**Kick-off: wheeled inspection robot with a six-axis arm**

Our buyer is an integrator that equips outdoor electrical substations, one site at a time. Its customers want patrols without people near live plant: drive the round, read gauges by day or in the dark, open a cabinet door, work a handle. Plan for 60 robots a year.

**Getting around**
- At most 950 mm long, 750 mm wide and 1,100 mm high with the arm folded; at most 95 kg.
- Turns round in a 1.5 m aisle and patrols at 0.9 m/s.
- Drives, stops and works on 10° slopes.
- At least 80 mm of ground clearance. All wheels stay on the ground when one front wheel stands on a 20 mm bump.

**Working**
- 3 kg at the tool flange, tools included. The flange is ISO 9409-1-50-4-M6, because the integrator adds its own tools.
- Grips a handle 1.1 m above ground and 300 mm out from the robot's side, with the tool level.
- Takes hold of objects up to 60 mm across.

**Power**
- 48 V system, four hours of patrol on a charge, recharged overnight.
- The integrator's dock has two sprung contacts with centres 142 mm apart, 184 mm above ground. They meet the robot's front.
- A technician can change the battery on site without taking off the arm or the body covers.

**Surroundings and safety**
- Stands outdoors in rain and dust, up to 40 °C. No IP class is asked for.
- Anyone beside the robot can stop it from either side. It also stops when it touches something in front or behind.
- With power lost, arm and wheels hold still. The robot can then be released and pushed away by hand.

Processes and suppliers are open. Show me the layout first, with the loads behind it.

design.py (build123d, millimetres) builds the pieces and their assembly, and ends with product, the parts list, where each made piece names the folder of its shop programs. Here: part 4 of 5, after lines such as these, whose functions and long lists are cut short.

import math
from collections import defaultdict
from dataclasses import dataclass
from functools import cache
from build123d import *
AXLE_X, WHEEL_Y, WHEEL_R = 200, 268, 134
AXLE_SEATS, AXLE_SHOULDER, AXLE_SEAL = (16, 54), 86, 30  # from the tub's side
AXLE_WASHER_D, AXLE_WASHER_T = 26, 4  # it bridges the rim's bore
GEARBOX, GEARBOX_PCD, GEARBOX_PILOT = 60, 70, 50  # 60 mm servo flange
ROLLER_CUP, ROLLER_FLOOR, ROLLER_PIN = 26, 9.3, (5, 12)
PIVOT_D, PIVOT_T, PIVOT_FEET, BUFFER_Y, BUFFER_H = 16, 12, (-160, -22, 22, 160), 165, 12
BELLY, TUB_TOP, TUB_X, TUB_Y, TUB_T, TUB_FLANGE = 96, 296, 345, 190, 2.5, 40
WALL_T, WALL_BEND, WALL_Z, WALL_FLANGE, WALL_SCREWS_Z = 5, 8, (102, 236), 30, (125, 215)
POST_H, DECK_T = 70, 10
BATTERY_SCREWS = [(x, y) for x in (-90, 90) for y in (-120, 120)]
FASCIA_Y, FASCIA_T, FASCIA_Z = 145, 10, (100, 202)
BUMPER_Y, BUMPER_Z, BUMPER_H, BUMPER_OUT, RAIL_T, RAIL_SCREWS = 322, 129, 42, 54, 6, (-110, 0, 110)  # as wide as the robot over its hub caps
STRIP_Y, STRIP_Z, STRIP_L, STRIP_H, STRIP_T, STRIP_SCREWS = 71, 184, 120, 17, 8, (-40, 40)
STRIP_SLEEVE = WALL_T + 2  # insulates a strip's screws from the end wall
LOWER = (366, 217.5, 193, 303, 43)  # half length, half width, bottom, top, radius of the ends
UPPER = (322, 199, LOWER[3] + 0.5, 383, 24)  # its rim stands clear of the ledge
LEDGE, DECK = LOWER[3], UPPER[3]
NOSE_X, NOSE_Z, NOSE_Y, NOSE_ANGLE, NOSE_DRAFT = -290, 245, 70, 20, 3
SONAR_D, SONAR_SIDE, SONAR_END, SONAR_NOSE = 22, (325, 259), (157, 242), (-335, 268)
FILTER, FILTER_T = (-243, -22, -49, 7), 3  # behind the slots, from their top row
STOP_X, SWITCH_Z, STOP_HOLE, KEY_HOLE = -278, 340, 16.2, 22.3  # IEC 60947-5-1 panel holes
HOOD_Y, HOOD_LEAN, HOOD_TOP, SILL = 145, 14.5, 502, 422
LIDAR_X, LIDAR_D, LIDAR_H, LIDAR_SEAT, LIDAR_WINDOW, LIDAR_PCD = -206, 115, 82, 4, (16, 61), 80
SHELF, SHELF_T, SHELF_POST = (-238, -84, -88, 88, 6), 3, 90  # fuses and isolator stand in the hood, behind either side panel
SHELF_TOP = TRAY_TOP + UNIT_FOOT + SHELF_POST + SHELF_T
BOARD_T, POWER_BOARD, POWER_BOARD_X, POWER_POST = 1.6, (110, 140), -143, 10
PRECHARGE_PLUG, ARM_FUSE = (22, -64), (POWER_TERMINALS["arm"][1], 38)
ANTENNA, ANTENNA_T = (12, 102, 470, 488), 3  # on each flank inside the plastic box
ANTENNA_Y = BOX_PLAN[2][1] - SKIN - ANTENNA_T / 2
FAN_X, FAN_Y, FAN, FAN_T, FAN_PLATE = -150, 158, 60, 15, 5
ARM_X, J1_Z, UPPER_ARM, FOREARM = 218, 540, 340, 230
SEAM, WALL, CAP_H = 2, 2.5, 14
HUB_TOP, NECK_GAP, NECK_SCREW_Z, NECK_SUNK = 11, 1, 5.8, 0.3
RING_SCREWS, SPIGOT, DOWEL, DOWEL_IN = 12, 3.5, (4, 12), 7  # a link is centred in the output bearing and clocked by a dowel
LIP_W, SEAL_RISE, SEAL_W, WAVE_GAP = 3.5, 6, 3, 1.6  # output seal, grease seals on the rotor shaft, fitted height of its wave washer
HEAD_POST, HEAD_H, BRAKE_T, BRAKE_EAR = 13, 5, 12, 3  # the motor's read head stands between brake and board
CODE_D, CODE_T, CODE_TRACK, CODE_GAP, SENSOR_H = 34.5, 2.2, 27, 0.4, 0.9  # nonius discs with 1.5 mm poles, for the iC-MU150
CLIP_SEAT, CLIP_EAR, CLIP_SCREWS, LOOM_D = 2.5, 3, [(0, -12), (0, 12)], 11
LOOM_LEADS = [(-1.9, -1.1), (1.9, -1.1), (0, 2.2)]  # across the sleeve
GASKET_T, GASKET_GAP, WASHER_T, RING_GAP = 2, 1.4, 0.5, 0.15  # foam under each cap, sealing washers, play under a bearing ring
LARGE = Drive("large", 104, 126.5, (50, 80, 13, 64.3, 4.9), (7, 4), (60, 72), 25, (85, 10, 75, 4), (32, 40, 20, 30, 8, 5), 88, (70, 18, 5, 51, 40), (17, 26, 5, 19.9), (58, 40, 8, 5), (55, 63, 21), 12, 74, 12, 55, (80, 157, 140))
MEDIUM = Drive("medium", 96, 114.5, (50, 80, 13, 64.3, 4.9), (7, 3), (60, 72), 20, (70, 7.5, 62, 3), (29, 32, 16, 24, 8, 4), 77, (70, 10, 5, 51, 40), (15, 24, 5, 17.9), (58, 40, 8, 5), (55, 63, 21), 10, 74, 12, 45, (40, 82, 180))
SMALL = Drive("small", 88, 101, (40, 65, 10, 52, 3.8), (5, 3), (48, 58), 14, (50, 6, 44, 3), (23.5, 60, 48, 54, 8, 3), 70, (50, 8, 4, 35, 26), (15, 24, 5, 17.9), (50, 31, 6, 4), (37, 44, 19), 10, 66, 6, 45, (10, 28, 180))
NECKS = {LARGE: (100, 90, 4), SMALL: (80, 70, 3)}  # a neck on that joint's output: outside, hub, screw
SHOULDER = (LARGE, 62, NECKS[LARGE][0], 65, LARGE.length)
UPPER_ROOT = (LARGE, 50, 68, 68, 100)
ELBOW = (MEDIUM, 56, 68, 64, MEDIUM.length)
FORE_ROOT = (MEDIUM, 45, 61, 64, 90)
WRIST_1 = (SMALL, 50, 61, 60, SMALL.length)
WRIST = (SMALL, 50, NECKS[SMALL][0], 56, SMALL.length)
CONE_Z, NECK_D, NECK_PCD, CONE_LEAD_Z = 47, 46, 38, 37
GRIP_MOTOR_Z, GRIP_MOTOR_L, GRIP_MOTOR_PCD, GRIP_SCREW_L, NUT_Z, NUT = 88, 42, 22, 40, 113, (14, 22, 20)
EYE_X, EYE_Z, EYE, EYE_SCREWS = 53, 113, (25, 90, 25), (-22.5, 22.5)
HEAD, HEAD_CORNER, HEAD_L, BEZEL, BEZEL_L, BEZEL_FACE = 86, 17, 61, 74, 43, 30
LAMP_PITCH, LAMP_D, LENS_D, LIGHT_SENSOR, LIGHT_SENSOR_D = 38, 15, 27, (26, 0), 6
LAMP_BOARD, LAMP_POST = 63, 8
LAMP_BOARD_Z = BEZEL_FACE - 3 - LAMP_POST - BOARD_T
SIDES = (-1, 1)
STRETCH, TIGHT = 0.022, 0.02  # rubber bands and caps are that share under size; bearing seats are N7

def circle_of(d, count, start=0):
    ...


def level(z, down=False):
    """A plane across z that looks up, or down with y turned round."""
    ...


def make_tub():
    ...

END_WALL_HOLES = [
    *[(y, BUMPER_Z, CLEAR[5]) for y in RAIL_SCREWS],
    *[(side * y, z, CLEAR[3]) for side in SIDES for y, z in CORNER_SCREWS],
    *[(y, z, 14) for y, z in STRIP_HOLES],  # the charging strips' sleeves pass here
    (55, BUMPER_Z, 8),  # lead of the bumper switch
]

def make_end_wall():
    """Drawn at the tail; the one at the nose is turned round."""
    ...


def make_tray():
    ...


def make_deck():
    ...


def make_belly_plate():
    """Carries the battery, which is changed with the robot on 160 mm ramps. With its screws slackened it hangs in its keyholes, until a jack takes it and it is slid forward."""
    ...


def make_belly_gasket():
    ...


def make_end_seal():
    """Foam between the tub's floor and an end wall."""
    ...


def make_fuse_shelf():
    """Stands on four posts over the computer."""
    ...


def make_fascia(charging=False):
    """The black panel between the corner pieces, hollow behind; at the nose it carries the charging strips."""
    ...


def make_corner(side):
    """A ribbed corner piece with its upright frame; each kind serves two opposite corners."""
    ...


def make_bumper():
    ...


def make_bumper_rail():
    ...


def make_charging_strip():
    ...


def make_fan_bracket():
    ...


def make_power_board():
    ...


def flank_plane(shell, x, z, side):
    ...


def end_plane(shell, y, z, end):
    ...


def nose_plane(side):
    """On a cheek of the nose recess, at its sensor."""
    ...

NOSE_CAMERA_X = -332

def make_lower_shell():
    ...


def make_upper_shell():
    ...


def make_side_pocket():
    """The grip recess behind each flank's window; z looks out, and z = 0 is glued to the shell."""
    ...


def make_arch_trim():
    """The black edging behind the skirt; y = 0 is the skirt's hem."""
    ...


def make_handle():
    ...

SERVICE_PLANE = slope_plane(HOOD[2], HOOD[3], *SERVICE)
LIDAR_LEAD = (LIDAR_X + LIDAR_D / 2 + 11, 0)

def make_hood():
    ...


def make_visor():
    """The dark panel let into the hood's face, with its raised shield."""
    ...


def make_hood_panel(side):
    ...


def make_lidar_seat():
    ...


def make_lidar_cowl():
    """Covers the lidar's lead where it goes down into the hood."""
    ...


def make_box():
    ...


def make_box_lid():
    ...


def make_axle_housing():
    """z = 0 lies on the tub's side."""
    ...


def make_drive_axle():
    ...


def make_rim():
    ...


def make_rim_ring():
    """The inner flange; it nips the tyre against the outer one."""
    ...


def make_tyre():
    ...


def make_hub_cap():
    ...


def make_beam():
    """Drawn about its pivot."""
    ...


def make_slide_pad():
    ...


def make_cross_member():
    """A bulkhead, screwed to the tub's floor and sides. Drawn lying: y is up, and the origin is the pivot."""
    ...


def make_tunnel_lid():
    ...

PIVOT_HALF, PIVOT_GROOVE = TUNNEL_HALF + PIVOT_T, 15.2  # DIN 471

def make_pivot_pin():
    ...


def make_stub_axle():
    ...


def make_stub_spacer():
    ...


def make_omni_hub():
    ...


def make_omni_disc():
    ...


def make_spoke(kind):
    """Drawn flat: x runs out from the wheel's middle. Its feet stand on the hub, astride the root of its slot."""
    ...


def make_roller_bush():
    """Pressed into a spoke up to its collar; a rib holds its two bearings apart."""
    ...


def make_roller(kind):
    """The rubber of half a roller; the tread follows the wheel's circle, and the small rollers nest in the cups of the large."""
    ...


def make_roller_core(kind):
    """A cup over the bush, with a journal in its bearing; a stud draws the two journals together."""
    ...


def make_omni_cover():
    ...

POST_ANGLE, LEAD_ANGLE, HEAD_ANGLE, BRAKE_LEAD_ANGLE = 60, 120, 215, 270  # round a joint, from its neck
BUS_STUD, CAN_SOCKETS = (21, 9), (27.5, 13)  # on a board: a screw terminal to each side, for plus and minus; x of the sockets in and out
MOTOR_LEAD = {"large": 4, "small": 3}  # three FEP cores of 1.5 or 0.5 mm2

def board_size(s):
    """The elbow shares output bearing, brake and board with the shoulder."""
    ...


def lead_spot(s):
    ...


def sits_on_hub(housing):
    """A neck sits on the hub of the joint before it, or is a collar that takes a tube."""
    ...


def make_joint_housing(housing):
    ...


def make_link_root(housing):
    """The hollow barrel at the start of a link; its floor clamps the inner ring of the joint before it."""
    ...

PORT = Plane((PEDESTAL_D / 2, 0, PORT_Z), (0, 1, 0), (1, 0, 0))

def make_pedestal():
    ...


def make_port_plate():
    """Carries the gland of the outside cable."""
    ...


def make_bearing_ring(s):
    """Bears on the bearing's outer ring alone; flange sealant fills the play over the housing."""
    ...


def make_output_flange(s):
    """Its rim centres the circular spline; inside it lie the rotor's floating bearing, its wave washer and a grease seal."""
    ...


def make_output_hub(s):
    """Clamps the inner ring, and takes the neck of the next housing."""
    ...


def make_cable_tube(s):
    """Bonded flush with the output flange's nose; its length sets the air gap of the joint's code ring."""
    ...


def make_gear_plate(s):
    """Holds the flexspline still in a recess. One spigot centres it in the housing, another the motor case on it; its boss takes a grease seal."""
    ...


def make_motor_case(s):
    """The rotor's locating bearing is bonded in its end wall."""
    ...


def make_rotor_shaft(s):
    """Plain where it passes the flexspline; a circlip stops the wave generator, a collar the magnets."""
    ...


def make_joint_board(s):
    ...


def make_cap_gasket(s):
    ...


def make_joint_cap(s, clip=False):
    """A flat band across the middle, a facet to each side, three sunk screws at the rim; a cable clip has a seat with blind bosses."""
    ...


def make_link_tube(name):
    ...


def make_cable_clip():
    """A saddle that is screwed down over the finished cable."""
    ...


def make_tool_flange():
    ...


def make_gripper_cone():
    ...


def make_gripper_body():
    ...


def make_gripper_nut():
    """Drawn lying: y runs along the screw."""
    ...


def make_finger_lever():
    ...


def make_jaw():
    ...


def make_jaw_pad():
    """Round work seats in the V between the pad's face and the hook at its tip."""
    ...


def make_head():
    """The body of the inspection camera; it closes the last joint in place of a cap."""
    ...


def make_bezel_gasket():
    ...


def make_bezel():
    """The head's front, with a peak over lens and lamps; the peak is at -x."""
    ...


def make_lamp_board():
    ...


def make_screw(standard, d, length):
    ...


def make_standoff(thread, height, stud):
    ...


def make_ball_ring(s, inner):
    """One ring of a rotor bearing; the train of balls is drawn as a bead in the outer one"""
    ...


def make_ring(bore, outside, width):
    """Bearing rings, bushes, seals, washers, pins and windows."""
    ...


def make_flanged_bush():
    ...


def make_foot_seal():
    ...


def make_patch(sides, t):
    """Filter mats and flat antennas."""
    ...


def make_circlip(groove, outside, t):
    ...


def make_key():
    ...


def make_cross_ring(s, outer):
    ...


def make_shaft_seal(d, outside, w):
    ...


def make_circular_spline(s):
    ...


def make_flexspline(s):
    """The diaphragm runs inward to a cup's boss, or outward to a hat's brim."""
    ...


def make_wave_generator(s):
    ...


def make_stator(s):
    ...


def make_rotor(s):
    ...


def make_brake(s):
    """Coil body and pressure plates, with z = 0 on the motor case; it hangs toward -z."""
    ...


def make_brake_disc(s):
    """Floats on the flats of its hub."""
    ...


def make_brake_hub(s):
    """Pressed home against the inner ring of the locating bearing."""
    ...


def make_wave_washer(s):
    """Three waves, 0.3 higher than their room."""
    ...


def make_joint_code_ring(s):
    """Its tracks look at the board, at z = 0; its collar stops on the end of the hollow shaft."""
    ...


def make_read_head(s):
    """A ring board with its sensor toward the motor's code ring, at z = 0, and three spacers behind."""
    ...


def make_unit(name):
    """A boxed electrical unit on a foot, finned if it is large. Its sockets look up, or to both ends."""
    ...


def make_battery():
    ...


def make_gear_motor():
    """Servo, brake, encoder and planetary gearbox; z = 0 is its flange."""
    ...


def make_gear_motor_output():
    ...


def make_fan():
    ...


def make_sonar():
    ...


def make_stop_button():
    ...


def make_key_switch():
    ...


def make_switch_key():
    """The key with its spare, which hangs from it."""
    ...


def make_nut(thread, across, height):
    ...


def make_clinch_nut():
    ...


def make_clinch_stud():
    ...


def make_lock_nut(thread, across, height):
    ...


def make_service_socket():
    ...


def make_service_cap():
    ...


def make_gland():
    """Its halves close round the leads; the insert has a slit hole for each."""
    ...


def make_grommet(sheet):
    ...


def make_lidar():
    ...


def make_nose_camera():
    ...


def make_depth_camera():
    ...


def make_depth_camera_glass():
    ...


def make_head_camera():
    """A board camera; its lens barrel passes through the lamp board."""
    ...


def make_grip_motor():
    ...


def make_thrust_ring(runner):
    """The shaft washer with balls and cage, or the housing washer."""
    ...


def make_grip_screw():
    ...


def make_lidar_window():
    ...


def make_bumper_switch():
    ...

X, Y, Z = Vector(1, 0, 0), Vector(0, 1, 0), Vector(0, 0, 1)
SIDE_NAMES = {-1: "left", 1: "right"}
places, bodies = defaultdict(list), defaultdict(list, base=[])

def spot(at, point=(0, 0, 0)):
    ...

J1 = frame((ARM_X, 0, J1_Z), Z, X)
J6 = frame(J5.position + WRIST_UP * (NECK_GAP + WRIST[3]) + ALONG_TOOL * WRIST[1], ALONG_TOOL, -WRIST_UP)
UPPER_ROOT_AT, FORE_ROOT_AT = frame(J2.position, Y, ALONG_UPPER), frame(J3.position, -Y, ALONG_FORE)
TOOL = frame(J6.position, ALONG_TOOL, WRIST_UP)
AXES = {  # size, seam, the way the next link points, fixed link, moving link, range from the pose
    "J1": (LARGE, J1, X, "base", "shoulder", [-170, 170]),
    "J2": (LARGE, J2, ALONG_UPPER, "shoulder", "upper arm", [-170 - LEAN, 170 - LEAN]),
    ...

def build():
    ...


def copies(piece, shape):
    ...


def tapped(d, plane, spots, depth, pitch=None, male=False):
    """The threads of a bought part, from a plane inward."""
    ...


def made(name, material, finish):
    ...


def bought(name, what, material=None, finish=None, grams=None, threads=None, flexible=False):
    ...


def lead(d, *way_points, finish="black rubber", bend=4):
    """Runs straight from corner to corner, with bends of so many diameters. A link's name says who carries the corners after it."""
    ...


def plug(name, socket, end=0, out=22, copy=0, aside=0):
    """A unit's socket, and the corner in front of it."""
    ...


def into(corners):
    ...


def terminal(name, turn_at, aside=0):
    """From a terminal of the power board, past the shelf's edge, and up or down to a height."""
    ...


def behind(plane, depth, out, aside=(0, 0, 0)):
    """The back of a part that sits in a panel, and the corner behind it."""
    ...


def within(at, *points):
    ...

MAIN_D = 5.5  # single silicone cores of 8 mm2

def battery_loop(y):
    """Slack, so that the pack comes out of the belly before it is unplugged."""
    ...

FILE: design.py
def power_leads():
    loop_z, orange = battery_loop(0)[0][2], "orange rubber"
    lead(MAIN_D, *plug("Main fuse", 0), (-220, -98, 466), (-220, -98, 350), (-189, -98, 325), (-189, -98, loop_z), (-135, -60, loop_z), *battery_loop(-14), finish=orange)
    lead(MAIN_D, *terminal("plus", 474), *into(plug("Main fuse", 2, out=30)), finish=orange)
    lead(MAIN_D, *terminal("minus", loop_z), (-122, -50, loop_z), *battery_loop(-6))
    lead(MAIN_D, *terminal("contactor", 232), *into(plug("Contactor", 0, out=73.5)), finish=orange)
    lead(MAIN_D, *terminal("drives", 200), *into(plug("Contactor", 1, out=41.5, aside=-3)), finish=orange)
    lead(4, *terminal("24 V", 188), *into(plug("Converter 24 V", 0, out=53.5)))
    lead(4, *terminal("12 V", 188), *into(plug("Converter 12 V", 2, out=53.5)))
    for side, colour in zip(SIDES, ("red", "black")):
        y = side * (STRIP_Y + STRIP_SCREWS[0])
        lead(4, *terminal("charge", 240 - 5 * side, side * 2.5), (-290, 60 + 5 * side, 200), (-300, y, STRIP_Z), (STRIP_SLEEVE + 4 - TUB_X, y, STRIP_Z), finish=colour + " rubber")
    for copy, side in enumerate(SIDES):
        inner, motor = (3, 2) if side < 0 else (0, 1)
        z = 262 + 5 * side
        lead(6, *terminal(SIDE_NAMES[side], z), *into(plug("Wheel drive", inner, out=z - 137.5, copy=copy)), finish=orange)
        x, y, z = AXLE_X + GEARBOX / 2 + 6, side * (TUB_Y - TUB_T - 135), WHEEL_R + 10
        lead(7, (x, y, z), (x, y, z + 34), *into(plug("Wheel drive", motor, out=40.5, copy=copy)))
    lead(7, *terminal("arm", 361), (-40, 98, 361), (-40, 55, 361), *into(plug("Arm controller", 5, -1, 27)), finish=orange)
    lead(5, *terminal("shunt", 345), (-34, 98, 345), *into(plug("Shunt regulator", 3, -1, 30)), finish=orange)
    lead(4, *plug("Converter 12 V", 1, out=120), (-250, 52, 275), *into(plug("Computer", 5, -1, 24)))
    lead(4, *plug("Converter 24 V", 2, out=153), (200, -70, 287.5), (250, -22, 287.5), (250, -22, 325), *into(plug("Safety relay", 1, 1, 30, aside=4)))
    key = end_plane(UPPER, 0, SWITCH_Z, -1)
    lead(3, *behind(key, 40, 16, Y * 3), (-262, 34, 318), (-262, 34, 275), (-135, 45, loop_z), *battery_loop(12))
    lead(3, *behind(key, 40, 22, -Y * 3), (-245, -117, 312), (60, -117, 312), *into(plug("Safety relay", 0, -1, 30, aside=-7.5)), finish="yellow rubber")


def stop_leads():
    left, right = (behind(flank_plane(UPPER, STOP_X, SWITCH_Z, side), 30, 45) for side in SIDES)
    lead(3, *right, (-265, 60, 360), (-265, -60, 360), *into([p + Z * 4 for p in left]), finish="yellow rubber")
    lead(3, *[p - Z * 3 for p in left], (-225, -112, 306), (40, -112, 306), *into(plug("Safety relay", 0, -1, aside=-4)), finish="yellow rubber")
    lead(3, *plug("Safety relay", 1, -1, 14), (102, -80, 348), (-38, -22, 348), (-38, -22, 388), *into(plug("Arm controller", 1, -1, 22)), finish="yellow rubber")
    lead(3, *plug("Safety relay", 1, 1, 20, aside=-4), (238, -10, 325), (238, -10, 280), (150, -58, 280), (-240, -58, 280), *into(plug("Contactor", 1, out=55, aside=5)), finish="yellow rubber")
    x, z = POWER_BOARD_X + PRECHARGE_PLUG[0], SHELF_TOP + POWER_POST + 8
    lead(3, (x, PRECHARGE_PLUG[1], z), (x, PRECHARGE_PLUG[1], z + 14), (x, -98, z + 14), (x, -98, 330), (40, -98, 345), *into(plug("Safety relay", 1, -1, 18, aside=-5)), finish="yellow rubber")
    lead(3, *plug("Safety relay", 0, 1, 50, aside=-4), (270, -20, 335), (270, -20, 270), *into(plug("Wheel drive", 0, out=60, aside=-4)), finish="yellow rubber")
    lead(3, *plug("Wheel drive", 0, out=75, aside=4), *into(plug("Wheel drive", 3, out=75, copy=1)), finish="yellow rubber")
    lead(3, *plug("Computer", 1, 1, 26), (-20, -68, 318), *into(plug("Safety relay", 1, -1, 30, aside=6)), finish="grey rubber")
    y, x = END_WALL_HOLES[-1][0], TUB_X + FASCIA_T + RAIL_T
    lead(3, (x, y, BUMPER_Z), (330, y, BUMPER_Z), (330, y, 230), (278, 0, 260), (278, 0, 325), *into(plug("Safety relay", 0, 1, 42, aside=4)), bend=3.2)
    lead(3, (-x, -y, BUMPER_Z), (-325, -y, BUMPER_Z), (-325, -y, 190), (-255, -115, 278), (-70, -115, 278), (-60, -60, 278), (-60, -60, 312), (-20, -92, 312), *into(plug("Safety relay", 0, -1, aside=4)))


def signal_leads():
    grey = "grey rubber"
    for side in SIDES:
        front, rear = (flank_plane(LOWER, end * SONAR_SIDE[0], SONAR_SIDE[1], side) for end in SIDES)
        nose, tail = (end_plane(LOWER, side * SONAR_END[0], SONAR_END[1], end) for end in SIDES)
        socket = 0 if side < 0 else 4
        lead(2.5, *plug("Computer", socket, -1, 18), (-244, side * 50, 280), *into(behind(nose_plane(side), 14, 22, Z * 3)))
        lead(2.5, *behind(nose_plane(side), 14, 22, -Z * 3), *into(behind(nose, 14, 24, -Y * side * 4)))
        lead(2.5, *behind(nose, 14, 22, Y * side * 4), *into(behind(front, 14, 36, Vector(-3, 0, 4))))
        lead(2.5, *behind(front, 14, 28, X * 4), *into(behind(rear, 14, 28, -X * 4)))
        lead(2.5, *behind(rear, 14, 38, Vector(3, 0, 4)), *into(behind(tail, 14, 22)))
        y = side * (FAN_Y + FAN_T / 2)
        lead(2.5, (FAN_X + FAN / 2, y, 322), (-90, y, 322), *into(plug("Computer", 0 if side < 0 else 5, 1, 14)))
    x, z = NOSE_CAMERA_X + 12, NOSE_Z - 24
    lead(4, (x, 0, NOSE_Z), (x, 0, z), (-258, -33, z), *into(plug("Computer", 1, -1, 32)), finish=grey)
    x, z, over = LIDAR_LEAD[0] + 1.5, HOOD_TOP + 11.5, DECK - 21
    lead(4, (LIDAR_X + LIDAR_D / 2 - 1, 0, z), (x, 0, z), (x, 0, 480), (-226, 98, 450), (-226, 98, over), (-250, 11, over), *into(plug("Computer", 3, -1, 24)), finish=grey)
    lead(4, *behind(SERVICE_PLANE, 22, 20), (-200, -104, 440), (-200, -104, over), (-235, -95, over), (-250, -11, over), *into(plug("Computer", 2, -1, 24)), finish=grey)
    lead(3, *plug("Computer", 2, 1, 16, aside=-4), (-62, -10, 262), *battery_loop(4), finish=grey)
    lead(4, *plug("Computer", 4, 1, 26), (-30, 85, 312), *into(plug("Radio router", 1, -1, 30)), finish=grey)
    lead(4, *plug("Radio router", 0, -1, 14), (102, 58, 350), (-40, 20, 350), (-40, 20, 385), *into(plug("Arm controller", 4, -1, 24)), finish=grey)
    for side in SIDES:
        z = sum(ANTENNA[2:]) / 2
        lead(2, *plug("Radio router", 2, -1, 20, aside=4 * side), (-24, 90 + 4 * side, 352), (-24, 44 * side, 352), (-24, 44 * side, z), (-2, 50 * side, z), (-2, side * ANTENNA_Y, z), (ANTENNA[0], side * ANTENNA_Y, z))
    lead(3, *plug("Computer", 2, 1, 26, aside=4), (-30, -14, 344), (118, -14, 344), *into(plug("Inertial unit", 0, -1, 14)), finish=grey)
    lead(3, *plug("Inertial unit", 0, 1, 68), (255, 0, 240), *into(plug("Wheel drive", 1, out=55, aside=-4)), finish=grey)
    lead(3, *plug("Wheel drive", 1, out=88, aside=4), *into(plug("Wheel drive", 2, out=88, copy=1)), finish=grey)


BUS = [(2.8, 1, "red"), (2.8, -1, "black"), (2, 0, "grey")]  # diameter, side, colour: two FEP cores of 2.5 mm2 with ring lugs, and the CAN pair
LUG_RISE = 5.5
HOUSINGS = {"J2": SHOULDER, "J3": ELBOW, "J4": WRIST_1, "J5": WRIST, "J6": WRIST}
ROOTS = {"J2": (UPPER_ROOT, UPPER_ROOT_AT), "J3": (FORE_ROOT, FORE_ROOT_AT)}


def bus_in(axis, side):
    """Through the neck, along the motor and over the board's rim."""
    s, at = AXES[axis][:2]
    r, y, z = min(s.bore / 2 - 2, s.board / 2 + 7), 3 * side, s.z_board - LUG_RISE
    neck = []
    if axis in HOUSINGS:
        housing = HOUSINGS[axis]
        _, middle, _, reach, _ = housing
        over = s.bore / 2 + 2.2
        neck = [(reach + 4, y / 2, -middle - 2 * (not side)), (over, y, -middle - 2), (over, y, s.z_posts - 12), (r, y, s.z_posts - 24)] if sits_on_hub(housing) else [(reach + 40, y, -middle - 10), (r, y, s.z_posts - 7.5)]
    end = (BUS_STUD[0], side * BUS_STUD[1]) if side else (CAN_SOCKETS[0] + 2, 0)
    return within(at, *neck, (r, y, z), (*end, z))


def bus_out(axis, side):
    """Through the hollow shaft, in which it twists, into the next link. Lugs and plug pass the bore one after another."""
    s, at, _, fixed, moving, _ = AXES[axis]
    z, core = s.z_board - LUG_RISE, ((-0.9, 1.5 * side) if side else (1.4, 0))
    end = (BUS_STUD[0], side * BUS_STUD[1]) if side else (CAN_SOCKETS[1] - 2, 0)
    start = within(at, (*end, z), (*core, z), (*core, s.z_case))
    root, turn = ROOTS.get(axis, (None, None))
    return [fixed, *start, moving, *(within(turn, (core[0], -core[1], -root[1])) if root else [])]


def arm_leads():
    for d, side, colour in BUS:
        socket, last = plug("Arm controller", 3, -1, 18, aside=3 * side), bus_in("J1", side)
        lead(d, *socket, (socket[1].X, 8 + 3 * side, 362), (*last[0][:2], 362), *last, finish=colour + " rubber")
        for axis, onward in zip(AXES, list(AXES)[1:]):
            lead(d, *bus_out(axis, side), *bus_in(onward, side), finish=colour + " rubber", bend=3.1)
    for s, at, _, fixed, _, _ in AXES.values():
        lead(MOTOR_LEAD[board_size(s)], fixed, *within(at, (*lead_spot(s), s.z_wall + 1), (*lead_spot(s), s.z_board + 6)), finish="red rubber")
        r, z = s.brake[0] / 2, s.z_brake - 7
        lead(2, fixed, *within(at * Rot(0, 0, BRAKE_LEAD_ANGLE), (math.sqrt(r * r - 49), -7, z), (r + 2.5, 0, z), (r + 2.5, 0, s.z_board + 4)), finish="white rubber")
        lead(1.5, fixed, *within(at * Rot(0, 0, HEAD_ANGLE), (CODE_D / 2 + 1, 0, s.z_head - 0.5), (s.board / 2 - 7, 0, s.z_board + 2)), finish="grey rubber")
    front = J6 * level(-SMALL.length - HEAD_L, down=True).location
    lead(2, "wrist 3", *within(front, (0, -9, 0), (0, -9, -9), (0, -23, -9), (0, -23, LAMP_BOARD_Z - 3.5)))


def tool_leads():
    """Three leads share a spiral wrap that hangs outside the arm, from clip to clip, with a bow for the whole range of each joint."""
    shoulder, forearm, wrist = (within(clip, (-12 * u, 0, LOOM_D / 2 + 0.25), (12 * u, 0, LOOM_D / 2 + 0.25)) for clip, u in zip(places["Cable clip"], (1, 1, -1)))
    gland = Vector(spot(PORT.location, (0, 0, 19))) + J1.position

    def through(clip, before, after):
        a, b = map(Vector, clip)
        return [a + (a - b).normalized() * before, a, b, b + (b - a).normalized() * after]

    loom = [
        gland + X * 45, (397, 45, 460), (397, 50, 550), "shoulder", (335, 70, 600), *through(shoulder, 32, 56),
        (60, 160, 510), "upper arm", (-60, 178, 445), (-175, 158, 475), (-178, 85, 590), "forearm", *through(forearm, 22, 40),
        (-76, 215, 714), "wrist 2", (25, 215, 708), *through(wrist, 40, 40), (176, 232, 704), (176, 232, 786),
    ]
    lead(LOOM_D, gland, *loom, (184, 182, 787), bend=12)
    ends = [
        [(-55, -6, 52), (-5, -36, 50), (EYE_X, -14, 40), (EYE_X, 0, 56), (EYE_X, 0, EYE_Z - EYE[2])],
        [(-60, 2, 44), (-38, 2, CONE_LEAD_Z - 2), (4, 2, CONE_LEAD_Z - 2), (4, 2, GRIP_MOTOR_Z - GRIP_MOTOR_L)],
        [(-60, -2, 48), (-38, -1.7, CONE_LEAD_Z + 1), (-11, -0.5, CONE_LEAD_Z + 1), (0, 0, CONE_LEAD_Z + 1), (0, 0, 0), "wrist 3", (0, 0, -SMALL.length), (0, 0, -SMALL.length - HEAD_L)],
    ]
    for k, (end, (x, y), across, colour) in enumerate(zip(ends, ((34, -26), (34, 26), (37.5, 21.5)), LOOM_LEADS, ("white", "black", "black"))):
        shift, z = Vector(0, *across), 355 - 3.5 * k
        source = [*plug("Arm controller", 2, -1, 18), (-31, -11, z)] if k == 1 else [*plug("Computer", 3, 1, 20, aside=4 * k - 4), (-30, 30 + 4 * k, z)]
        inside = [*source, (150, 30 + 4 * k, z), (ARM_X + x, y, z), (ARM_X + x, y, gland.Z + shift.Z), (ARM_X + x, shift.Y, gland.Z + shift.Z)]
        outside = [p if isinstance(p, str) else Vector(p) + shift for p in [gland, *loom, (184, 182, 787), "tool", (192, 135, 788)]]
        lead(3, *inside, *outside, *[p if isinstance(p, str) else spot(TOOL, p) for p in end], finish=colour + " rubber", bend=44)


def wire_up():
    power_leads()
    stop_leads()
    signal_leads()
    arm_leads()
    tool_leads()


if __name__ == "__main__":
    order = build()
    wire_up()
    assembly = Compound(children=[
        *copies("Tub", make_tub()),  # Tub
        *copies("End wall", make_end_wall()),  # End wall
        *copies("End seal", make_end_seal()),  # End seal
        *copies("Tray", make_tray()),  # Tray
        *copies("Deck", make_deck()),  # Deck
        *copies("Belly plate", make_belly_plate()),  # Belly plate
        *copies("Belly gasket", make_belly_gasket()),  # Belly gasket
        *copies("Front fascia", make_fascia(charging=True)),  # Front fascia
        *copies("Rear fascia", make_fascia()),  # Rear fascia
        *copies("Corner A", make_corner(1)),  # Corner A
        *copies("Corner B", make_corner(-1)),  # Corner B
        *copies("Bumper", make_bumper()),  # Bumper
        *copies("Bumper rail", make_bumper_rail()),  # Bumper rail
        *copies("Charging strip", make_charging_strip()),  # Charging strip
        *copies("Fan bracket", make_fan_bracket()),  # Fan bracket
        *copies("Fuse shelf", make_fuse_shelf()),  # Fuse shelf
        *copies("Power board", make_power_board()),  # Power board
        *copies("Lower shell", make_lower_shell()),  # Lower shell
        *copies("Upper shell", make_upper_shell()),  # Upper shell
        *copies("Side pocket", make_side_pocket()),  # Side pocket
        *copies("Arch trim", make_arch_trim()),  # Arch trim
        *copies("Handle", make_handle()),  # Handle
        *copies("Hood", make_hood()),  # Hood
        *copies("Visor", make_visor()),  # Visor
        *copies("Hood panel left", make_hood_panel(-1)),  # Hood panel left
        *copies("Hood panel right", make_hood_panel(1)),  # Hood panel right
        *copies("Lidar seat", make_lidar_seat()),  # Lidar seat
        *copies("Lidar cowl", make_lidar_cowl()),  # Lidar cowl
        *copies("Box", make_box()),  # Box
        *copies("Box lid", make_box_lid()),  # Box lid
        *copies("Axle housing", make_axle_housing()),  # Axle housing
        *copies("Drive axle", make_drive_axle()),  # Drive axle
        *copies("Rim", make_rim()),  # Rim
        *copies("Rim ring", make_rim_ring()),  # Rim ring
        *copies("Hub cap", make_hub_cap()),  # Hub cap
        *copies("Beam", make_beam()),  # Beam
        *copies("Slide pad", make_slide_pad()),  # Slide pad
        *copies("Cross member", make_cross_member()),  # Cross member
        *copies("Tunnel lid", make_tunnel_lid()),  # Tunnel lid
        *copies("Pivot pin", make_pivot_pin()),  # Pivot pin
        *copies("Stub axle", make_stub_axle()),  # Stub axle
        *copies("Stub spacer", make_stub_spacer()),  # Stub spacer
        *copies("Omni hub", make_omni_hub()),  # Omni hub
        *copies("Omni disc", make_omni_disc()),  # Omni disc
        *copies("Spoke large", make_spoke("large")),  # Spoke large
        *copies("Spoke small", make_spoke("small")),  # Spoke small
        *copies("Roller bush", make_roller_bush()),  # Roller bush
        *copies("Roller large", make_roller("large")),  # Roller large
        *copies("Roller small", make_roller("small")),  # Roller small
        *copies("Roller core large", make_roller_core("large")),  # Roller core large
        *copies("Roller core small", make_roller_core("small")),  # Roller core small
        *copies("Omni cover", make_omni_cover()),  # Omni cover
        *copies("Pedestal", make_pedestal()),  # Pedestal
        *copies("Port plate", make_port_plate()),  # Port plate
        *copies("Shoulder housing", make_joint_housing(SHOULDER)),  # Shoulder housing
        *copies("Elbow housing", make_joint_housing(ELBOW)),  # Elbow housing
        *copies("Forearm end housing", make_joint_housing(WRIST_1)),  # Forearm end housing
        *copies("Wrist housing", make_joint_housing(WRIST)),  # Wrist housing
        *copies("Upper arm root", make_link_root(UPPER_ROOT)),  # Upper arm root
        *copies("Forearm root", make_link_root(FORE_ROOT)),  # Forearm root
        *copies("Upper arm tube", make_link_tube("Upper arm tube")),  # Upper arm tube
        *copies("Forearm tube", make_link_tube("Forearm tube")),  # Forearm tube
        *copies("Bearing ring large", make_bearing_ring(LARGE)),  # Bearing ring large
        *copies("Output flange large", make_output_flange(LARGE)),  # Output flange large
        *copies("Cable tube large", make_cable_tube(LARGE)),  # Cable tube large
        *copies("Gear plate large", make_gear_plate(LARGE)),  # Gear plate large
        *copies("Motor case large", make_motor_case(LARGE)),  # Motor case large
        *copies("Rotor shaft large", make_rotor_shaft(LARGE)),  # Rotor shaft large
        *copies("Joint cap large", make_joint_cap(LARGE)),  # Joint cap large
        *copies("Clip cap large", make_joint_cap(LARGE, clip=True)),  # Clip cap large
        *copies("Cap gasket large", make_cap_gasket(LARGE)),  # Cap gasket large
        *copies("Output hub large", make_output_hub(LARGE)),  # Output hub large
        *copies("Joint board large", make_joint_board(LARGE)),  # Joint board large
        *copies("Bearing ring medium", make_bearing_ring(MEDIUM)),  # Bearing ring medium
        *copies("Output flange medium", make_output_flange(MEDIUM)),  # Output flange medium
        *copies("Cable tube medium", make_cable_tube(MEDIUM)),  # Cable tube medium
        *copies("Gear plate medium", make_gear_plate(MEDIUM)),  # Gear plate medium
        *copies("Motor case medium", make_motor_case(MEDIUM)),  # Motor case medium
        *copies("Rotor shaft medium", make_rotor_shaft(MEDIUM)),  # Rotor shaft medium
        *copies("Joint cap medium", make_joint_cap(MEDIUM)),  # Joint cap medium
        *copies("Clip cap medium", make_joint_cap(MEDIUM, clip=True)),  # Clip cap medium
        *copies("Cap gasket medium", make_cap_gasket(MEDIUM)),  # Cap gasket medium
        *copies("Bearing ring small", make_bearing_ring(SMALL)),  # Bearing ring small
        *copies("Output flange small", make_output_flange(SMALL)),  # Output flange small
        *copies("Cable tube small", make_cable_tube(SMALL)),  # Cable tube small
        *copies("Gear plate small", make_gear_plate(SMALL)),  # Gear plate small
        *copies("Motor case small", make_motor_case(SMALL)),  # Motor case small
        *copies("Rotor shaft small", make_rotor_shaft(SMALL)),  # Rotor shaft small
        *copies("Joint cap small", make_joint_cap(SMALL)),  # Joint cap small
        *copies("Clip cap small", make_joint_cap(SMALL, clip=True)),  # Clip cap small
        *copies("Cap gasket small", make_cap_gasket(SMALL)),  # Cap gasket small
        *copies("Output hub small", make_output_hub(SMALL)),  # Output hub small
        *copies("Joint board small", make_joint_board(SMALL)),  # Joint board small
        *copies("Cable clip", make_cable_clip()),  # Cable clip
        *copies("Tool flange", make_tool_flange()),  # Tool flange
        *copies("Gripper cone", make_gripper_cone()),  # Gripper cone
        *copies("Gripper body", make_gripper_body()),  # Gripper body
        *copies("Gripper nut", make_gripper_nut()),  # Gripper nut
        *copies("Finger lever", make_finger_lever()),  # Finger lever
        *copies("Jaw", make_jaw()),  # Jaw
        *copies("Jaw pad", make_jaw_pad()),  # Jaw pad
        *copies("Head", make_head()),  # Head
        *copies("Bezel", make_bezel()),  # Bezel
        *copies("Bezel gasket", make_bezel_gasket()),  # Bezel gasket
        *copies("Lamp board", make_lamp_board()),  # Lamp board
        *copies("Circular spline large", make_circular_spline(LARGE)),  # Circular spline large
        *copies("Flexspline large", make_flexspline(LARGE)),  # Flexspline large
        *copies("Wave generator large", make_wave_generator(LARGE)),  # Wave generator large
        *copies("Stator large", make_stator(LARGE)),  # Stator large
        *copies("Rotor large", make_rotor(LARGE)),  # Rotor large
        *copies("Circular spline medium", make_circular_spline(MEDIUM)),  # Circular spline medium
        *copies("Flexspline medium", make_flexspline(MEDIUM)),  # Flexspline medium
        *copies("Wave generator medium", make_wave_generator(MEDIUM)),  # Wave generator medium
        *copies("Stator medium", make_stator(MEDIUM)),  # Stator medium
        *copies("Rotor medium", make_rotor(MEDIUM)),  # Rotor medium
        *copies("Circular spline small", make_circular_spline(SMALL)),  # Circular spline small
        *copies("Flexspline small", make_flexspline(SMALL)),  # Flexspline small
        *copies("Wave generator small", make_wave_generator(SMALL)),  # Wave generator small
        *copies("Stator small", make_stator(SMALL)),  # Stator small
        *copies("Rotor small", make_rotor(SMALL)),  # Rotor small
        *copies("Cross bearing large outer", make_cross_ring(LARGE, outer=True)),  # Cross bearing large outer
        *copies("Cross bearing large inner", make_cross_ring(LARGE, outer=False)),  # Cross bearing large inner
        *copies("Brake large", make_brake(LARGE)),  # Brake large
        *copies("Brake disc large", make_brake_disc(LARGE)),  # Brake disc large
        *copies("Brake hub large", make_brake_hub(LARGE)),  # Brake hub large
        *copies("Brake hub medium", make_brake_hub(MEDIUM)),  # Brake hub medium
        *copies("Motor code ring large", make_ring(LARGE.ball[0] + 0.04, CODE_D, CODE_T)),  # Motor code ring large
        *copies("Joint code ring large", make_joint_code_ring(LARGE)),  # Joint code ring large
        *copies("Read head large", make_read_head(LARGE)),  # Read head large
        *copies("Lip seal large", make_ring(*LARGE.seal, LIP_W)),  # Lip seal large
        *copies("Grease seal large", make_shaft_seal(LARGE.ball[0], LARGE.ball[0] + SEAL_RISE, SEAL_W)),  # Grease seal large
        *copies("Wave washer large", make_wave_washer(LARGE)),  # Wave washer large
        *copies("Neck band large", make_ring(NECKS[LARGE][0] * (1 - STRETCH), NECKS[LARGE][0] + 6, HUB_TOP - NECK_GAP)),  # Neck band large
        *copies("Cross bearing small outer", make_cross_ring(SMALL, outer=True)),  # Cross bearing small outer
        *copies("Cross bearing small inner", make_cross_ring(SMALL, outer=False)),  # Cross bearing small inner
        *copies("Brake small", make_brake(SMALL)),  # Brake small
        *copies("Brake disc small", make_brake_disc(SMALL)),  # Brake disc small
        *copies("Brake hub small", make_brake_hub(SMALL)),  # Brake hub small
        *copies("Motor code ring small", make_ring(SMALL.ball[0] + 0.04, CODE_D, CODE_T)),  # Motor code ring small
        *copies("Joint code ring small", make_joint_code_ring(SMALL)),  # Joint code ring small
        *copies("Read head small", make_read_head(SMALL)),  # Read head small
        *copies("Lip seal small", make_ring(*SMALL.seal, LIP_W)),  # Lip seal small
        *copies("Grease seal small", make_shaft_seal(SMALL.ball[0], SMALL.ball[0] + SEAL_RISE, SEAL_W)),  # Grease seal small
        *copies("Wave washer small", make_wave_washer(SMALL)),  # Wave washer small
        *copies("Neck band small", make_ring(NECKS[SMALL][0] * (1 - STRETCH), NECKS[SMALL][0] + 5, HUB_TOP - NECK_GAP)),  # Neck band small
        *copies("Seam seal large", make_ring(LARGE.od - 7, LARGE.od - 1, 1.4 * SEAM)),  # Seam seal large
        *copies("Seam seal medium", make_ring(MEDIUM.od - 7, MEDIUM.od - 1, 1.4 * SEAM)),  # Seam seal medium
        *copies("Bearing 698 inner", make_ring(8, 11.4, 6)),  # Bearing 698 inner
        *copies("Bearing 698 outer", make_ring(11.6, 19, 6)),  # Bearing 698 outer
        *copies("Bearing 6802 inner", make_ball_ring(SMALL, True)),  # Bearing 6802 inner
        *copies("Bearing 6802 outer", make_ball_ring(SMALL, False)),  # Bearing 6802 outer
        *copies("Bearing 6803 inner", make_ball_ring(LARGE, True)),  # Bearing 6803 inner
        *copies("Bearing 6803 outer", make_ball_ring(LARGE, False)),  # Bearing 6803 outer
        *copies("Bearing 6004 inner", make_ring(20, 27, 12)),  # Bearing 6004 inner
        *copies("Bearing 6004 outer", make_ring(27.2, 42, 12)),  # Bearing 6004 outer
        *copies("Bearing 6005 inner", make_ring(25, 32, 12)),  # Bearing 6005 inner
        *copies("Bearing 6005 outer", make_ring(32.2, 47, 12)),  # Bearing 6005 outer
        *copies("Tyre", make_tyre()),  # Tyre
        *copies("Gear motor", make_gear_motor()),  # Gear motor
        *copies("Gear motor output", make_gear_motor_output()),  # Gear motor output

        *copies("Axle key", make_key()),  # Axle key
        *copies("Axle seal", make_shaft_seal(AXLE_SEAL, 47, 7)),  # Axle seal
        *copies("Axle washer", make_ring(6.4, AXLE_WASHER_D, AXLE_WASHER_T)),  # Axle washer
        *copies("Circlip 25", make_circlip(23.9, 29, 1.2)),  # Circlip 25
        *copies("Circlip 17", make_circlip(LARGE.groove, 20.8, 1)),  # Circlip 17
        *copies("Circlip 16", make_circlip(PIVOT_GROOVE, 19.6, 1)),  # Circlip 16
        *copies("Circlip 15", make_circlip(SMALL.groove, 18.7, 1)),  # Circlip 15
        *copies("Pivot bush", make_flanged_bush()),  # Pivot bush
        *copies("Beam buffer", make_ring(0, 20, BUFFER_H)),  # Beam buffer
        *copies("Roller pin", make_ring(0, *ROLLER_PIN)),  # Roller pin
        *copies("Foot dowel", make_ring(0, 5, 16)),  # Foot dowel
        *copies("Output dowel", make_ring(0, *DOWEL)),  # Output dowel
        *copies("Tool dowel", make_ring(0, 6, 12)),  # Tool dowel
        *copies("Lock nut M4", make_lock_nut(4, 7, 5)),  # Lock nut M4
        *copies("Battery", make_battery()),  # Battery
        *copies("Clinch nut M6", make_clinch_nut()),  # Clinch nut M6
        *copies("Clinch stud M4", make_clinch_stud()),  # Clinch stud M4
        *copies("Wheel drive", make_unit("Wheel drive")),  # Wheel drive
        *copies("Converter 24 V", make_unit("Converter 24 V")),  # Converter 24 V
        *copies("Converter 12 V", make_unit("Converter 12 V")),  # Converter 12 V
        *copies("Contactor", make_unit("Contactor")),  # Contactor
        *copies("Main fuse", make_unit("Main fuse")),  # Main fuse
        *copies("Shunt regulator", make_unit("Shunt regulator")),  # Shunt regulator
        *copies("Computer", make_unit("Computer")),  # Computer
        *copies("Safety relay", make_unit("Safety relay")),  # Safety relay
        *copies("Radio router", make_unit("Radio router")),  # Radio router
        *copies("Antenna", make_patch(ANTENNA, ANTENNA_T)),  # Antenna
        *copies("Inertial unit", make_unit("Inertial unit")),  # Inertial unit
        *copies("Arm controller", make_unit("Arm controller")),  # Arm controller
        *copies("Bumper switch", make_bumper_switch()),  # Bumper switch
        *copies("Fan", make_fan()),  # Fan
        *copies("Vent filter", make_patch(FILTER, FILTER_T)),  # Vent filter
        *copies("Sonar", make_sonar()),  # Sonar
        *copies("Stop button", make_stop_button()),  # Stop button
        *copies("Key switch", make_key_switch()),  # Key switch
        *copies("Switch key", make_switch_key()),  # Switch key
        *copies("Service socket", make_service_socket()),  # Service socket
        *copies("Service cap", make_service_cap()),  # Service cap
        *copies("Panel nut M16", make_nut(16, 21, 4)),  # Panel nut M16
        *copies("Panel nut M22", make_nut(22, 27, 4)),  # Panel nut M22
        *copies("Panel nut M24", make_nut(24, 29, 4)),  # Panel nut M24
        *copies("Grommet", make_grommet(WALL_T)),  # Grommet
        *copies("Drain valve", make_grommet(TUB_T)),  # Drain valve
        *copies("Foot seal", make_foot_seal()),  # Foot seal
        *copies("Lead bush large", make_ring(4.2, 5.45, LARGE.z_wall - LARGE.z_brake)),  # Lead bush large
        *copies("Lead bush small", make_ring(3.2, 4.45, SMALL.z_wall - SMALL.z_brake)),  # Lead bush small
        *copies("Sealing washer", make_ring(3.2, 7, WASHER_T)),  # Sealing washer
        *copies("Flange plug", make_ring(3, 19.6, 8)),  # Flange plug
        *copies("Nut M3", make_nut(3, 5.5, 2.4)),  # Nut M3
        *copies("Cable gland", make_gland()),  # Cable gland
        *copies("Lidar", make_lidar()),  # Lidar
        *copies("Lidar window", make_lidar_window()),  # Lidar window
        *copies("Nose camera", make_nose_camera()),  # Nose camera
        *copies("Depth camera", make_depth_camera()),  # Depth camera
        *copies("Depth camera glass", make_depth_camera_glass()),  # Depth camera glass
        *copies("Head camera", make_head_camera()),  # Head camera
        *copies("Lamp lens", make_ring(0, LAMP_D, 2)),  # Lamp lens
        *copies("Camera window", make_ring(0, LENS_D, 2)),  # Camera window
        *copies("Sensor window", make_ring(0, LIGHT_SENSOR_D, 2)),  # Sensor window
        *copies("Grip motor", make_grip_motor()),  # Grip motor
        *copies("Grip screw", make_grip_screw()),  # Grip screw
        *copies("Thrust bearing seat", make_thrust_ring(runner=False)),  # Thrust bearing seat
        *copies("Thrust bearing runner", make_thrust_ring(runner=True)),  # Thrust bearing runner
        *copies("Deck post", make_standoff(6, POST_H, 12)),  # Deck post
        *copies("Shelf post", make_standoff(4, SHELF_POST, 6)),  # Shelf post
        *copies("Standoff M3x10", make_standoff(3, 10, 4)),  # Standoff M3x10
        *copies("Standoff M3x8", make_standoff(3, LAMP_POST, 6)),  # Standoff M3x8
        *copies("Standoff M3x13", make_standoff(3, HEAD_POST, 8)),  # Standoff M3x13
        *copies("Standoff M3x45", make_standoff(3, 45, 8)),  # Standoff M3x45
        *copies("Standoff M3x55", make_standoff(3, 55, 8)),  # Standoff M3x55
        *copies("Button screw M3x10", make_screw("ISO7380", 3, 10)),  # Button screw M3x10
        *copies("Button screw M3x8", make_screw("ISO7380", 3, 8)),  # Button screw M3x8
        *copies("Button screw M4x12", make_screw("ISO7380", 4, 12)),  # Button screw M4x12
        *copies("Button screw M4x6", make_screw("ISO7380", 4, 6)),  # Button screw M4x6
        *copies("Button screw M4x8", make_screw("ISO7380", 4, 8)),  # Button screw M4x8
        *copies("Button screw M5x12", make_screw("ISO7380", 5, 12)),  # Button screw M5x12
        *copies("Button screw M5x8", make_screw("ISO7380", 5, 8)),  # Button screw M5x8
        *copies("Button screw M6x10", make_screw("ISO7380", 6, 10)),  # Button screw M6x10
        *copies("Button screw M6x12", make_screw("ISO7380", 6, 12)),  # Button screw M6x12
        *copies("Button screw M6x16", make_screw("ISO7380", 6, 16)),  # Button screw M6x16
        *copies("Cap screw M3x10", make_screw("ISO4762", 3, 10)),  # Cap screw M3x10
        *copies("Cap screw M3x12", make_screw("ISO4762", 3, 12)),  # Cap screw M3x12
        *copies("Cap screw M3x16", make_screw("ISO4762", 3, 16)),  # Cap screw M3x16
        *copies("Cap screw M3x25", make_screw("ISO4762", 3, 25)),  # Cap screw M3x25
        *copies("Cap screw M3x8", make_screw("ISO4762", 3, 8)),  # Cap screw M3x8
        *copies("Cap screw M4x10", make_screw("ISO4762", 4, 10)),  # Cap screw M4x10
        *copies("Cap screw M4x12", make_screw("ISO4762", 4, 12)),  # Cap screw M4x12
        *copies("Cap screw M4x16", make_screw("ISO4762", 4, 16)),  # Cap screw M4x16
        *copies("Cap screw M4x20", make_screw("ISO4762", 4, 20)),  # Cap screw M4x20
        *copies("Cap screw M4x25", make_screw("ISO4762", 4, 25)),  # Cap screw M4x25
        *copies("Cap screw M4x45", make_screw("ISO4762", 4, 45)),  # Cap screw M4x45
        *copies("Cap screw M5x10", make_screw("ISO4762", 5, 10)),  # Cap screw M5x10
        *copies("Cap screw M5x16", make_screw("ISO4762", 5, 16)),  # Cap screw M5x16
        *copies("Cap screw M5x20", make_screw("ISO4762", 5, 20)),  # Cap screw M5x20
        *copies("Cap screw M5x25", make_screw("ISO4762", 5, 25)),  # Cap screw M5x25
        *copies("Cap screw M5x30", make_screw("ISO4762", 5, 30)),  # Cap screw M5x30
        *copies("Cap screw M6x12", make_screw("ISO4762", 6, 12)),  # Cap screw M6x12
        *copies("Cap screw M6x20", make_screw("ISO4762", 6, 20)),  # Cap screw M6x20
        *copies("Sunk screw M3x12", make_screw("ISO10642", 3, 12)),  # Sunk screw M3x12
        *copies("Sunk screw M3x16", make_screw("ISO10642", 3, 16)),  # Sunk screw M3x16
        *copies("Sunk screw M4x10", make_screw("ISO10642", 4, 10)),  # Sunk screw M4x10
        *copies("Sunk screw M4x12", make_screw("ISO10642", 4, 12)),  # Sunk screw M4x12
        *copies("Sunk screw M4x16", make_screw("ISO10642", 4, 16)),  # Sunk screw M4x16
        *copies("Sunk screw M6x20", make_screw("ISO10642", 6, 20)),  # Sunk screw M6x20
        *copies("Tapping screw 2.9x13", make_screw("TAPPING", 2.9, 13)),  # Tapping screw 2.9x13
        *copies("Tapping screw 2.9x16", make_screw("TAPPING", 2.9, 16)),  # Tapping screw 2.9x16
        *copies("Tapping screw 2.9x9.5", make_screw("TAPPING", 2.9, 9.5)),  # Tapping screw 2.9x9.5
    ])

    ALUMINIUM, STRONG_ALUMINIUM, SHEET_ALUMINIUM = "aluminium 6061-T6", "aluminium 7075-T6", "aluminium 5052-H32"
    STEEL, SHAFT_STEEL, NYLON = "mild steel S235", "alloy steel 42CrMo4", "PA12"
    SILVER, BLACK, BLUE = "#d5d8dc anodised aluminium", "#1e1f21 anodised aluminium", "#16365a paint"
    product = {
        "name": "Wheeled inspection robot with a six-axis arm",
        "yearly": 60,
        "pieces": {
            **made("Tub", STEEL, "black paint"),
            **made("End wall", SHEET_ALUMINIUM, "black paint"),
            **made("End seal", "foam", "black rubber"),
            **made("Tray", SHEET_ALUMINIUM, "aluminium"),
            **made("Deck", ALUMINIUM, SILVER),
            **made("Belly plate", STEEL, "black paint"),
            **made("Belly gasket", "rubber EPDM", "black rubber"),
            **made("Front fascia", NYLON, "black plastic"),
            **made("Rear fascia", NYLON, "black plastic"),
            **made("Corner A", NYLON, "black plastic"),
            **made("Corner B", NYLON, "black plastic"),
            **made("Bumper", "foam", "#23272c rubber"),
            **made("Bumper rail", ALUMINIUM, BLACK),
            **made("Charging strip", "copper", "copper"),
            **made("Fan bracket", NYLON, "black plastic"),
            **made("Fuse shelf", SHEET_ALUMINIUM, "aluminium"),
            **made("Power board", "FR4", "green"),
            **made("Lower shell", "ABS", "white paint"),
            **made("Upper shell", "ABS", "white paint"),
            **made("Side pocket", NYLON, "white paint"),
            **made("Arch trim", "ABS", "black plastic"),
            **made("Handle", "stainless steel 304", "stainless steel"),
            **made("Hood", NYLON, "white paint"),
            **made("Visor", NYLON, "#4a4d50 paint"),
            **made("Hood panel left", "ABS", "#303032 paint"),
            **made("Hood panel right", "ABS", "#303032 paint"),
            **made("Lidar seat", ALUMINIUM, SILVER),
            **made("Lidar cowl", NYLON, "black plastic"),
            **made("Box", NYLON, "white paint"),
            **made("Box lid", NYLON, "white paint"),
            **made("Axle housing", ALUMINIUM, BLACK),
            **made("Drive axle", SHAFT_STEEL, "blackened steel"),
            **made("Rim", ALUMINIUM, BLACK),
            **made("Rim ring", ALUMINIUM, BLACK),
            **made("Hub cap", NYLON, "white paint"),
            **made("Beam", ALUMINIUM, BLACK),
            **made("Slide pad", "acetal (POM)", "black plastic"),
            **made("Cross member", ALUMINIUM, SILVER),
            **made("Tunnel lid", SHEET_ALUMINIUM, "aluminium"),
            **made("Pivot pin", "stainless steel 303", "stainless steel"),
            **made("Stub axle", "stainless steel 303", "stainless steel"),
            **made("Stub spacer", ALUMINIUM, BLACK),
            **made("Omni hub", ALUMINIUM, BLACK),
            **made("Omni disc", ALUMINIUM, BLACK),
            **made("Spoke large", ALUMINIUM, SILVER),
            **made("Spoke small", ALUMINIUM, BLACK),
            **made("Roller bush", ALUMINIUM, "aluminium"),
            **made("Roller large", "rubber NR", "#3c3d3c rubber"),
            **made("Roller small", "rubber NR", "#3c3d3c rubber"),
            **made("Roller core large", ALUMINIUM, "aluminium"),
            **made("Roller core small", ALUMINIUM, "aluminium"),
            **made("Omni cover", NYLON, "black plastic"),
            **made("Pedestal", ALUMINIUM, SILVER),
            **made("Port plate", NYLON, "black plastic"),
            **made("Shoulder housing", ALUMINIUM, SILVER),
            **made("Elbow housing", ALUMINIUM, SILVER),
            **made("Forearm end housing", ALUMINIUM, SILVER),
            **made("Wrist housing", ALUMINIUM, SILVER),
            **made("Upper arm root", ALUMINIUM, SILVER),
            **made("Forearm root", ALUMINIUM, SILVER),
            **made("Upper arm tube", ALUMINIUM, SILVER),
            **made("Forearm tube", ALUMINIUM, SILVER),
            **made("Bearing ring large", ALUMINIUM, SILVER),
            **made("Output flange large", STRONG_ALUMINIUM, "aluminium"),
            **made("Cable tube large", ALUMINIUM, "aluminium"),
            **made("Gear plate large", STRONG_ALUMINIUM, "aluminium"),
            **made("Motor case large", ALUMINIUM, "aluminium"),
            **made("Rotor shaft large", SHAFT_STEEL, "steel"),
            **made("Joint cap large", NYLON, BLUE),
            **made("Clip cap large", NYLON, BLUE),
            **made("Cap gasket large", "foam", "black rubber"),
            **made("Output hub large", ALUMINIUM, SILVER),
            **made("Joint board large", "FR4", "green"),
            **made("Bearing ring medium", ALUMINIUM, SILVER),
            **made("Output flange medium", STRONG_ALUMINIUM, "aluminium"),
            **made("Cable tube medium", ALUMINIUM, "aluminium"),
            **made("Gear plate medium", STRONG_ALUMINIUM, "aluminium"),
            **made("Motor case medium", ALUMINIUM, "aluminium"),
            **made("Rotor shaft medium", SHAFT_STEEL, "steel"),
            **made("Joint cap medium", NYLON, BLUE),
            **made("Clip cap medium", NYLON, BLUE),
            **made("Cap gasket medium", "foam", "black rubber"),
            **made("Bearing ring small", ALUMINIUM, SILVER),
            **made("Output flange small", STRONG_ALUMINIUM, "aluminium"),
            **made("Cable tube small", ALUMINIUM, "aluminium"),
            **made("Gear plate small", STRONG_ALUMINIUM, "aluminium"),
            **made("Motor case small", ALUMINIUM, "aluminium"),
            **made("Rotor shaft small", SHAFT_STEEL, "steel"),
            **made("Joint cap small", NYLON, BLUE),
            **made("Clip cap small", NYLON, BLUE),
            **made("Cap gasket small", "foam", "black rubber"),
            **made("Output hub small", ALUMINIUM, SILVER),
            **made("Joint board small", "FR4", "green"),
            **made("Cable clip", NYLON, "black plastic"),
            **made("Tool flange", ALUMINIUM, SILVER),
            **made("Gripper cone", ALUMINIUM, BLACK),
            **made("Gripper body", NYLON, "black plastic"),
            **made("Gripper nut", "brass C360", "brass"),
            **made("Finger lever", STRONG_ALUMINIUM, BLACK),
            **made("Jaw", NYLON, "black plastic"),
            **made("Jaw pad", "rubber NBR", "black rubber"),
            **made("Head", NYLON, "black plastic"),
            **made("Bezel", NYLON, "black plastic"),
            **made("Bezel gasket", "foam", "black rubber"),
            **made("Lamp board", "FR4", "white"),
            **bought("Circular spline large", "strain wave reducer, high-torque cup set 25, 100 to 1, 87 N m", "cast iron", "grey steel", 190),
            **bought("Flexspline large", "strain wave reducer, high-torque cup set 25, 100 to 1, 87 N m", "alloy steel", "bright steel", 52),
            **bought("Wave generator large", "strain wave reducer, high-torque cup set 25, 100 to 1, 87 N m", "bearing steel", "bright steel", 178),
            **bought("Stator large", "frameless torque motor 70 x 18, bore 40, 48 V, 1.25 N m", "laminated steel, copper", "copper", 271),
            **bought("Rotor large", "frameless torque motor 70 x 18, bore 40, 48 V, 1.25 N m", "steel ring with neodymium magnets", "nickel", 112),
            **bought("Circular spline medium", "strain wave reducer, cup set 20, 100 to 1, 40 N m", "cast iron", "grey steel", 130),
            **bought("Flexspline medium", "strain wave reducer, cup set 20, 100 to 1, 40 N m", "alloy steel", "bright steel", 36),
            **bought("Wave generator medium", "strain wave reducer, cup set 20, 100 to 1, 40 N m", "bearing steel", "bright steel", 104),
            **bought("Stator medium", "frameless torque motor 70 x 10, bore 40, 48 V, 0.75 N m", "laminated steel, copper", "copper", 192),
            **bought("Rotor medium", "frameless torque motor 70 x 10, bore 40, 48 V, 0.75 N m", "steel ring with neodymium magnets", "nickel", 72),
            **bought("Circular spline small", "strain wave reducer, high-torque hat set 14, 100 to 1, 10 N m", "cast iron", "grey steel", 45),
            **bought("Flexspline small", "strain wave reducer, high-torque hat set 14, 100 to 1, 10 N m", "alloy steel", "bright steel", 36),
            **bought("Wave generator small", "strain wave reducer, high-torque hat set 14, 100 to 1, 10 N m", "bearing steel", "bright steel", 27),
            **bought("Stator small", "frameless torque motor 50 x 8, bore 26, 48 V, 0.25 N m", "laminated steel, copper", "copper", 83),
            **bought("Rotor small", "frameless torque motor 50 x 8, bore 26, 48 V, 0.25 N m", "steel ring with neodymium magnets", "nickel", 33),
            **bought("Cross bearing large outer", "crossed roller bearing 50 x 80 x 13, split outer ring, 20.9 kN", "bearing steel", "ground steel", 157),
            **bought("Cross bearing large inner", "crossed roller bearing 50 x 80 x 13, split outer ring, 20.9 kN", "bearing steel", "ground steel", 113),
            **bought("Brake large", "thin spring-applied brake 1.5 N m, 24 V 7 W, 55 x 12, with floating disc", "mild steel S235", "zinc steel", 130),
            **bought("Brake disc large", "thin spring-applied brake 1.5 N m, 24 V 7 W, 55 x 12, with floating disc", "steel hub with linings", "dark grey steel", 16),
            **bought("Brake hub large", "hexagon hub 21 for a thin brake, bore 17", "steel C45", "blackened steel", 12),
            **bought("Brake hub medium", "hexagon hub 21 for a thin brake, bore 15", "steel C45", "blackened steel", 12),
            **bought("Motor code ring large", "magnetic nonius encoder disc 34.5, bore 17, 32 and 31 pole pairs, steel back", "steel with ferrite", "black", 8),
            **bought("Joint code ring large", "magnetic nonius encoder disc 34.5 on a hub, bore 12, 32 and 31 pole pairs, steel back", "steel with ferrite", "black", 10),
            **bought("Read head large", "nonius encoder read head for a 34.5 disc, SPI, bolt circle 63, with lead and plug", "FR4", "green", 5),
            **bought("Lip seal large", "rotary shaft seal 60 x 72 x 3.5, nbr", "rubber NBR", "black rubber", 6),
            **bought("Grease seal large", "rotary shaft seal 17 x 23 x 3, nbr", "rubber NBR", "black rubber", 1.3),
            **bought("Wave washer large", "wave spring washer for a 26 mm bearing seat, 25.6 x 21.6 x 0.3, 40 N", "spring steel", "blackened steel", 0.4, flexible=True),
            **bought("Neck band large", "flat sealing band 100 x 3 x 10, epdm", "rubber EPDM", "black rubber", 9),
            **bought("Cross bearing small outer", "crossed roller bearing 40 x 65 x 10, split outer ring, 10.6 kN", "bearing steel", "ground steel", 93),
            **bought("Cross bearing small inner", "crossed roller bearing 40 x 65 x 10, split outer ring, 10.6 kN", "bearing steel", "ground steel", 67),
            **bought("Brake small", "thin spring-applied brake 0.3 N m, 24 V 4 W, 37 x 12, with floating disc", "mild steel S235", "zinc steel", 55),
            **bought("Brake disc small", "thin spring-applied brake 0.3 N m, 24 V 4 W, 37 x 12, with floating disc", "steel hub with linings", "dark grey steel", 8),
            **bought("Brake hub small", "hexagon hub 19 for a thin brake, bore 15", "steel C45", "blackened steel", 12),
            **bought("Motor code ring small", "magnetic nonius encoder disc 34.5, bore 15, 32 and 31 pole pairs, steel back", "steel with ferrite", "black", 8),
            **bought("Joint code ring small", "magnetic nonius encoder disc 34.5 on a hub, bore 10, 32 and 31 pole pairs, steel back", "steel with ferrite", "black", 10),
            **bought("Read head small", "nonius encoder read head for a 34.5 disc, SPI, bolt circle 44, with lead and plug", "FR4", "green", 5),
            **bought("Lip seal small", "rotary shaft seal 48 x 58 x 3.5, nbr", "rubber NBR", "black rubber", 6),
            **bought("Grease seal small", "rotary shaft seal 15 x 21 x 3, nbr", "rubber NBR", "black rubber", 1.3),
            **bought("Wave washer small", "wave spring washer for a 24 mm bearing seat, 23.6 x 19.6 x 0.3, 40 N", "spring steel", "blackened steel", 0.4, flexible=True),
            **bought("Neck band small", "flat sealing band 80 x 2.5 x 10, epdm", "rubber EPDM", "black rubber", 9),
            **bought("Seam seal large", "felt wiper ring 103 x 97 x 2.8", "felt", "black rubber", 1),
            **bought("Seam seal medium", "felt wiper ring 95 x 89 x 2.8", "felt", "black rubber", 1),
            **bought("Bearing 698 inner", "BEARING 698"),
            **bought("Bearing 698 outer", "BEARING 698"),
            **bought("Bearing 6802 inner", "BEARING 6802"),
            **bought("Bearing 6802 outer", "BEARING 6802"),
            **bought("Bearing 6803 inner", "BEARING 6803"),
            **bought("Bearing 6803 outer", "BEARING 6803"),
            **bought("Bearing 6004 inner", "BEARING 6004"),
            **bought("Bearing 6004 outer", "BEARING 6004"),
            **bought("Bearing 6005 inner", "BEARING 6005"),
            **bought("Bearing 6005 outer", "BEARING 6005"),
            **bought("Tyre", "honeycomb tyre 268 x 74 for a 176 rim, 75 kg", "rubber", "#262626 rubber", 1500),
            **bought("Gear motor", "planetary gear servo motor 60 mm, 48 V 200 W, 30 to 1, hollow keyed output, with encoder and 24 V brake", "aluminium, steel, copper", "black paint", 2700, tapped(5, level(0), circle_of(GEARBOX_PCD, 4, 45), 12)),
            **bought("Gear motor output", "planetary gear servo motor 60 mm, 48 V 200 W, 30 to 1, hollow keyed output, with encoder and 24 V brake", "alloy steel", "steel", 110),
            **bought("Axle key", "parallel key DIN 6885 A 6 x 6 x 20", "steel C45", "steel", 5),
            **bought("Axle seal", "rotary shaft seal 30 x 47 x 7, type A, nbr", "rubber", "black rubber", 15.8),
            **bought("Axle washer", f"shaft end washer 6.4 x {AXLE_WASHER_D} x {AXLE_WASHER_T}", "stainless steel 304", "stainless steel", 16),
            **bought("Circlip 25", "external circlip DIN 471 25 x 1.2", "spring steel", "blackened steel", 2),
            **bought("Circlip 17", "external circlip DIN 471 17 x 1", "spring steel", "blackened steel", 0.8),
            **bought("Circlip 16", "external circlip DIN 471 16 x 1", "spring steel", "blackened steel", 0.7),
            **bought("Circlip 15", "external circlip DIN 471 15 x 1", "spring steel", "blackened steel", 0.7),
            **bought("Pivot bush", "flanged sintered bush 16 x 22 x 16", "sintered bronze", "bronze", 24),
            **bought("Beam buffer", "self-adhesive rubber buffer 20 x 12", "rubber", "black rubber", 5),
            **bought("Roller pin", "threaded stud M5 x 12", "stainless steel 304", "stainless steel", 1.5, tapped(ROLLER_PIN[0], level(ROLLER_PIN[1]), [(0, 0)], ROLLER_PIN[1], male=True)),
            **bought("Foot dowel", "ISO2338 5x16"),
            **bought("Output dowel", "ISO2338 4x12"),
            **bought("Tool dowel", "ISO2338 6x12"),
            **bought("Lock nut M4", "ISO10511 M4"),
            **bought("Battery", "lithium iron phosphate battery 48 V 25 Ah, 15 cells, with 50 A protection board, thermistor and RS485", "cells in a steel case", "#27405f paint", 12000, tapped(6, level(0, down=True), BATTERY_SCREWS, 10)),
            **bought("Clinch nut M6", "CLINCH M6"),
            **bought("Clinch stud M4", "STUD M4x12"),
            **bought("Wheel drive", "brushless servo drive 48 V 15 A, CAN, with 24 V logic supply, brake output and safe torque off", "aluminium case", "black paint", 380),
            **bought("Converter 24 V", "DC converter 48 to 24 V, 150 W", "aluminium case", "aluminium", 260),
            **bought("Converter 12 V", "DC converter 48 to 12 V, 120 W", "aluminium case", "aluminium", 260),
            **bought("Contactor", "DC contactor 48 V 60 A, 24 V coil", "plastic case", "black plastic", 220),
            **bought("Main fuse", "fuse switch disconnector with 50 A 80 V fuse", "plastic case", "black plastic", 110),
            **bought("Shunt regulator", "shunt regulator 56 V with 5 ohm braking resistor, 600 W peak", "aluminium case", "aluminium", 380),
            **bought("Computer", "fanless computer 12 V 35 W, CAN and Ethernet", "aluminium case", "dark grey paint", 1400),
            **bought("Safety relay", "configurable two-channel safety relay 24 V, with muting, reset and delayed outputs", "plastic case", "yellow plastic", 190),
            **bought("Radio router", "wireless router with Ethernet switch, 12 V 8 W", "aluminium case", "grey paint", 280),
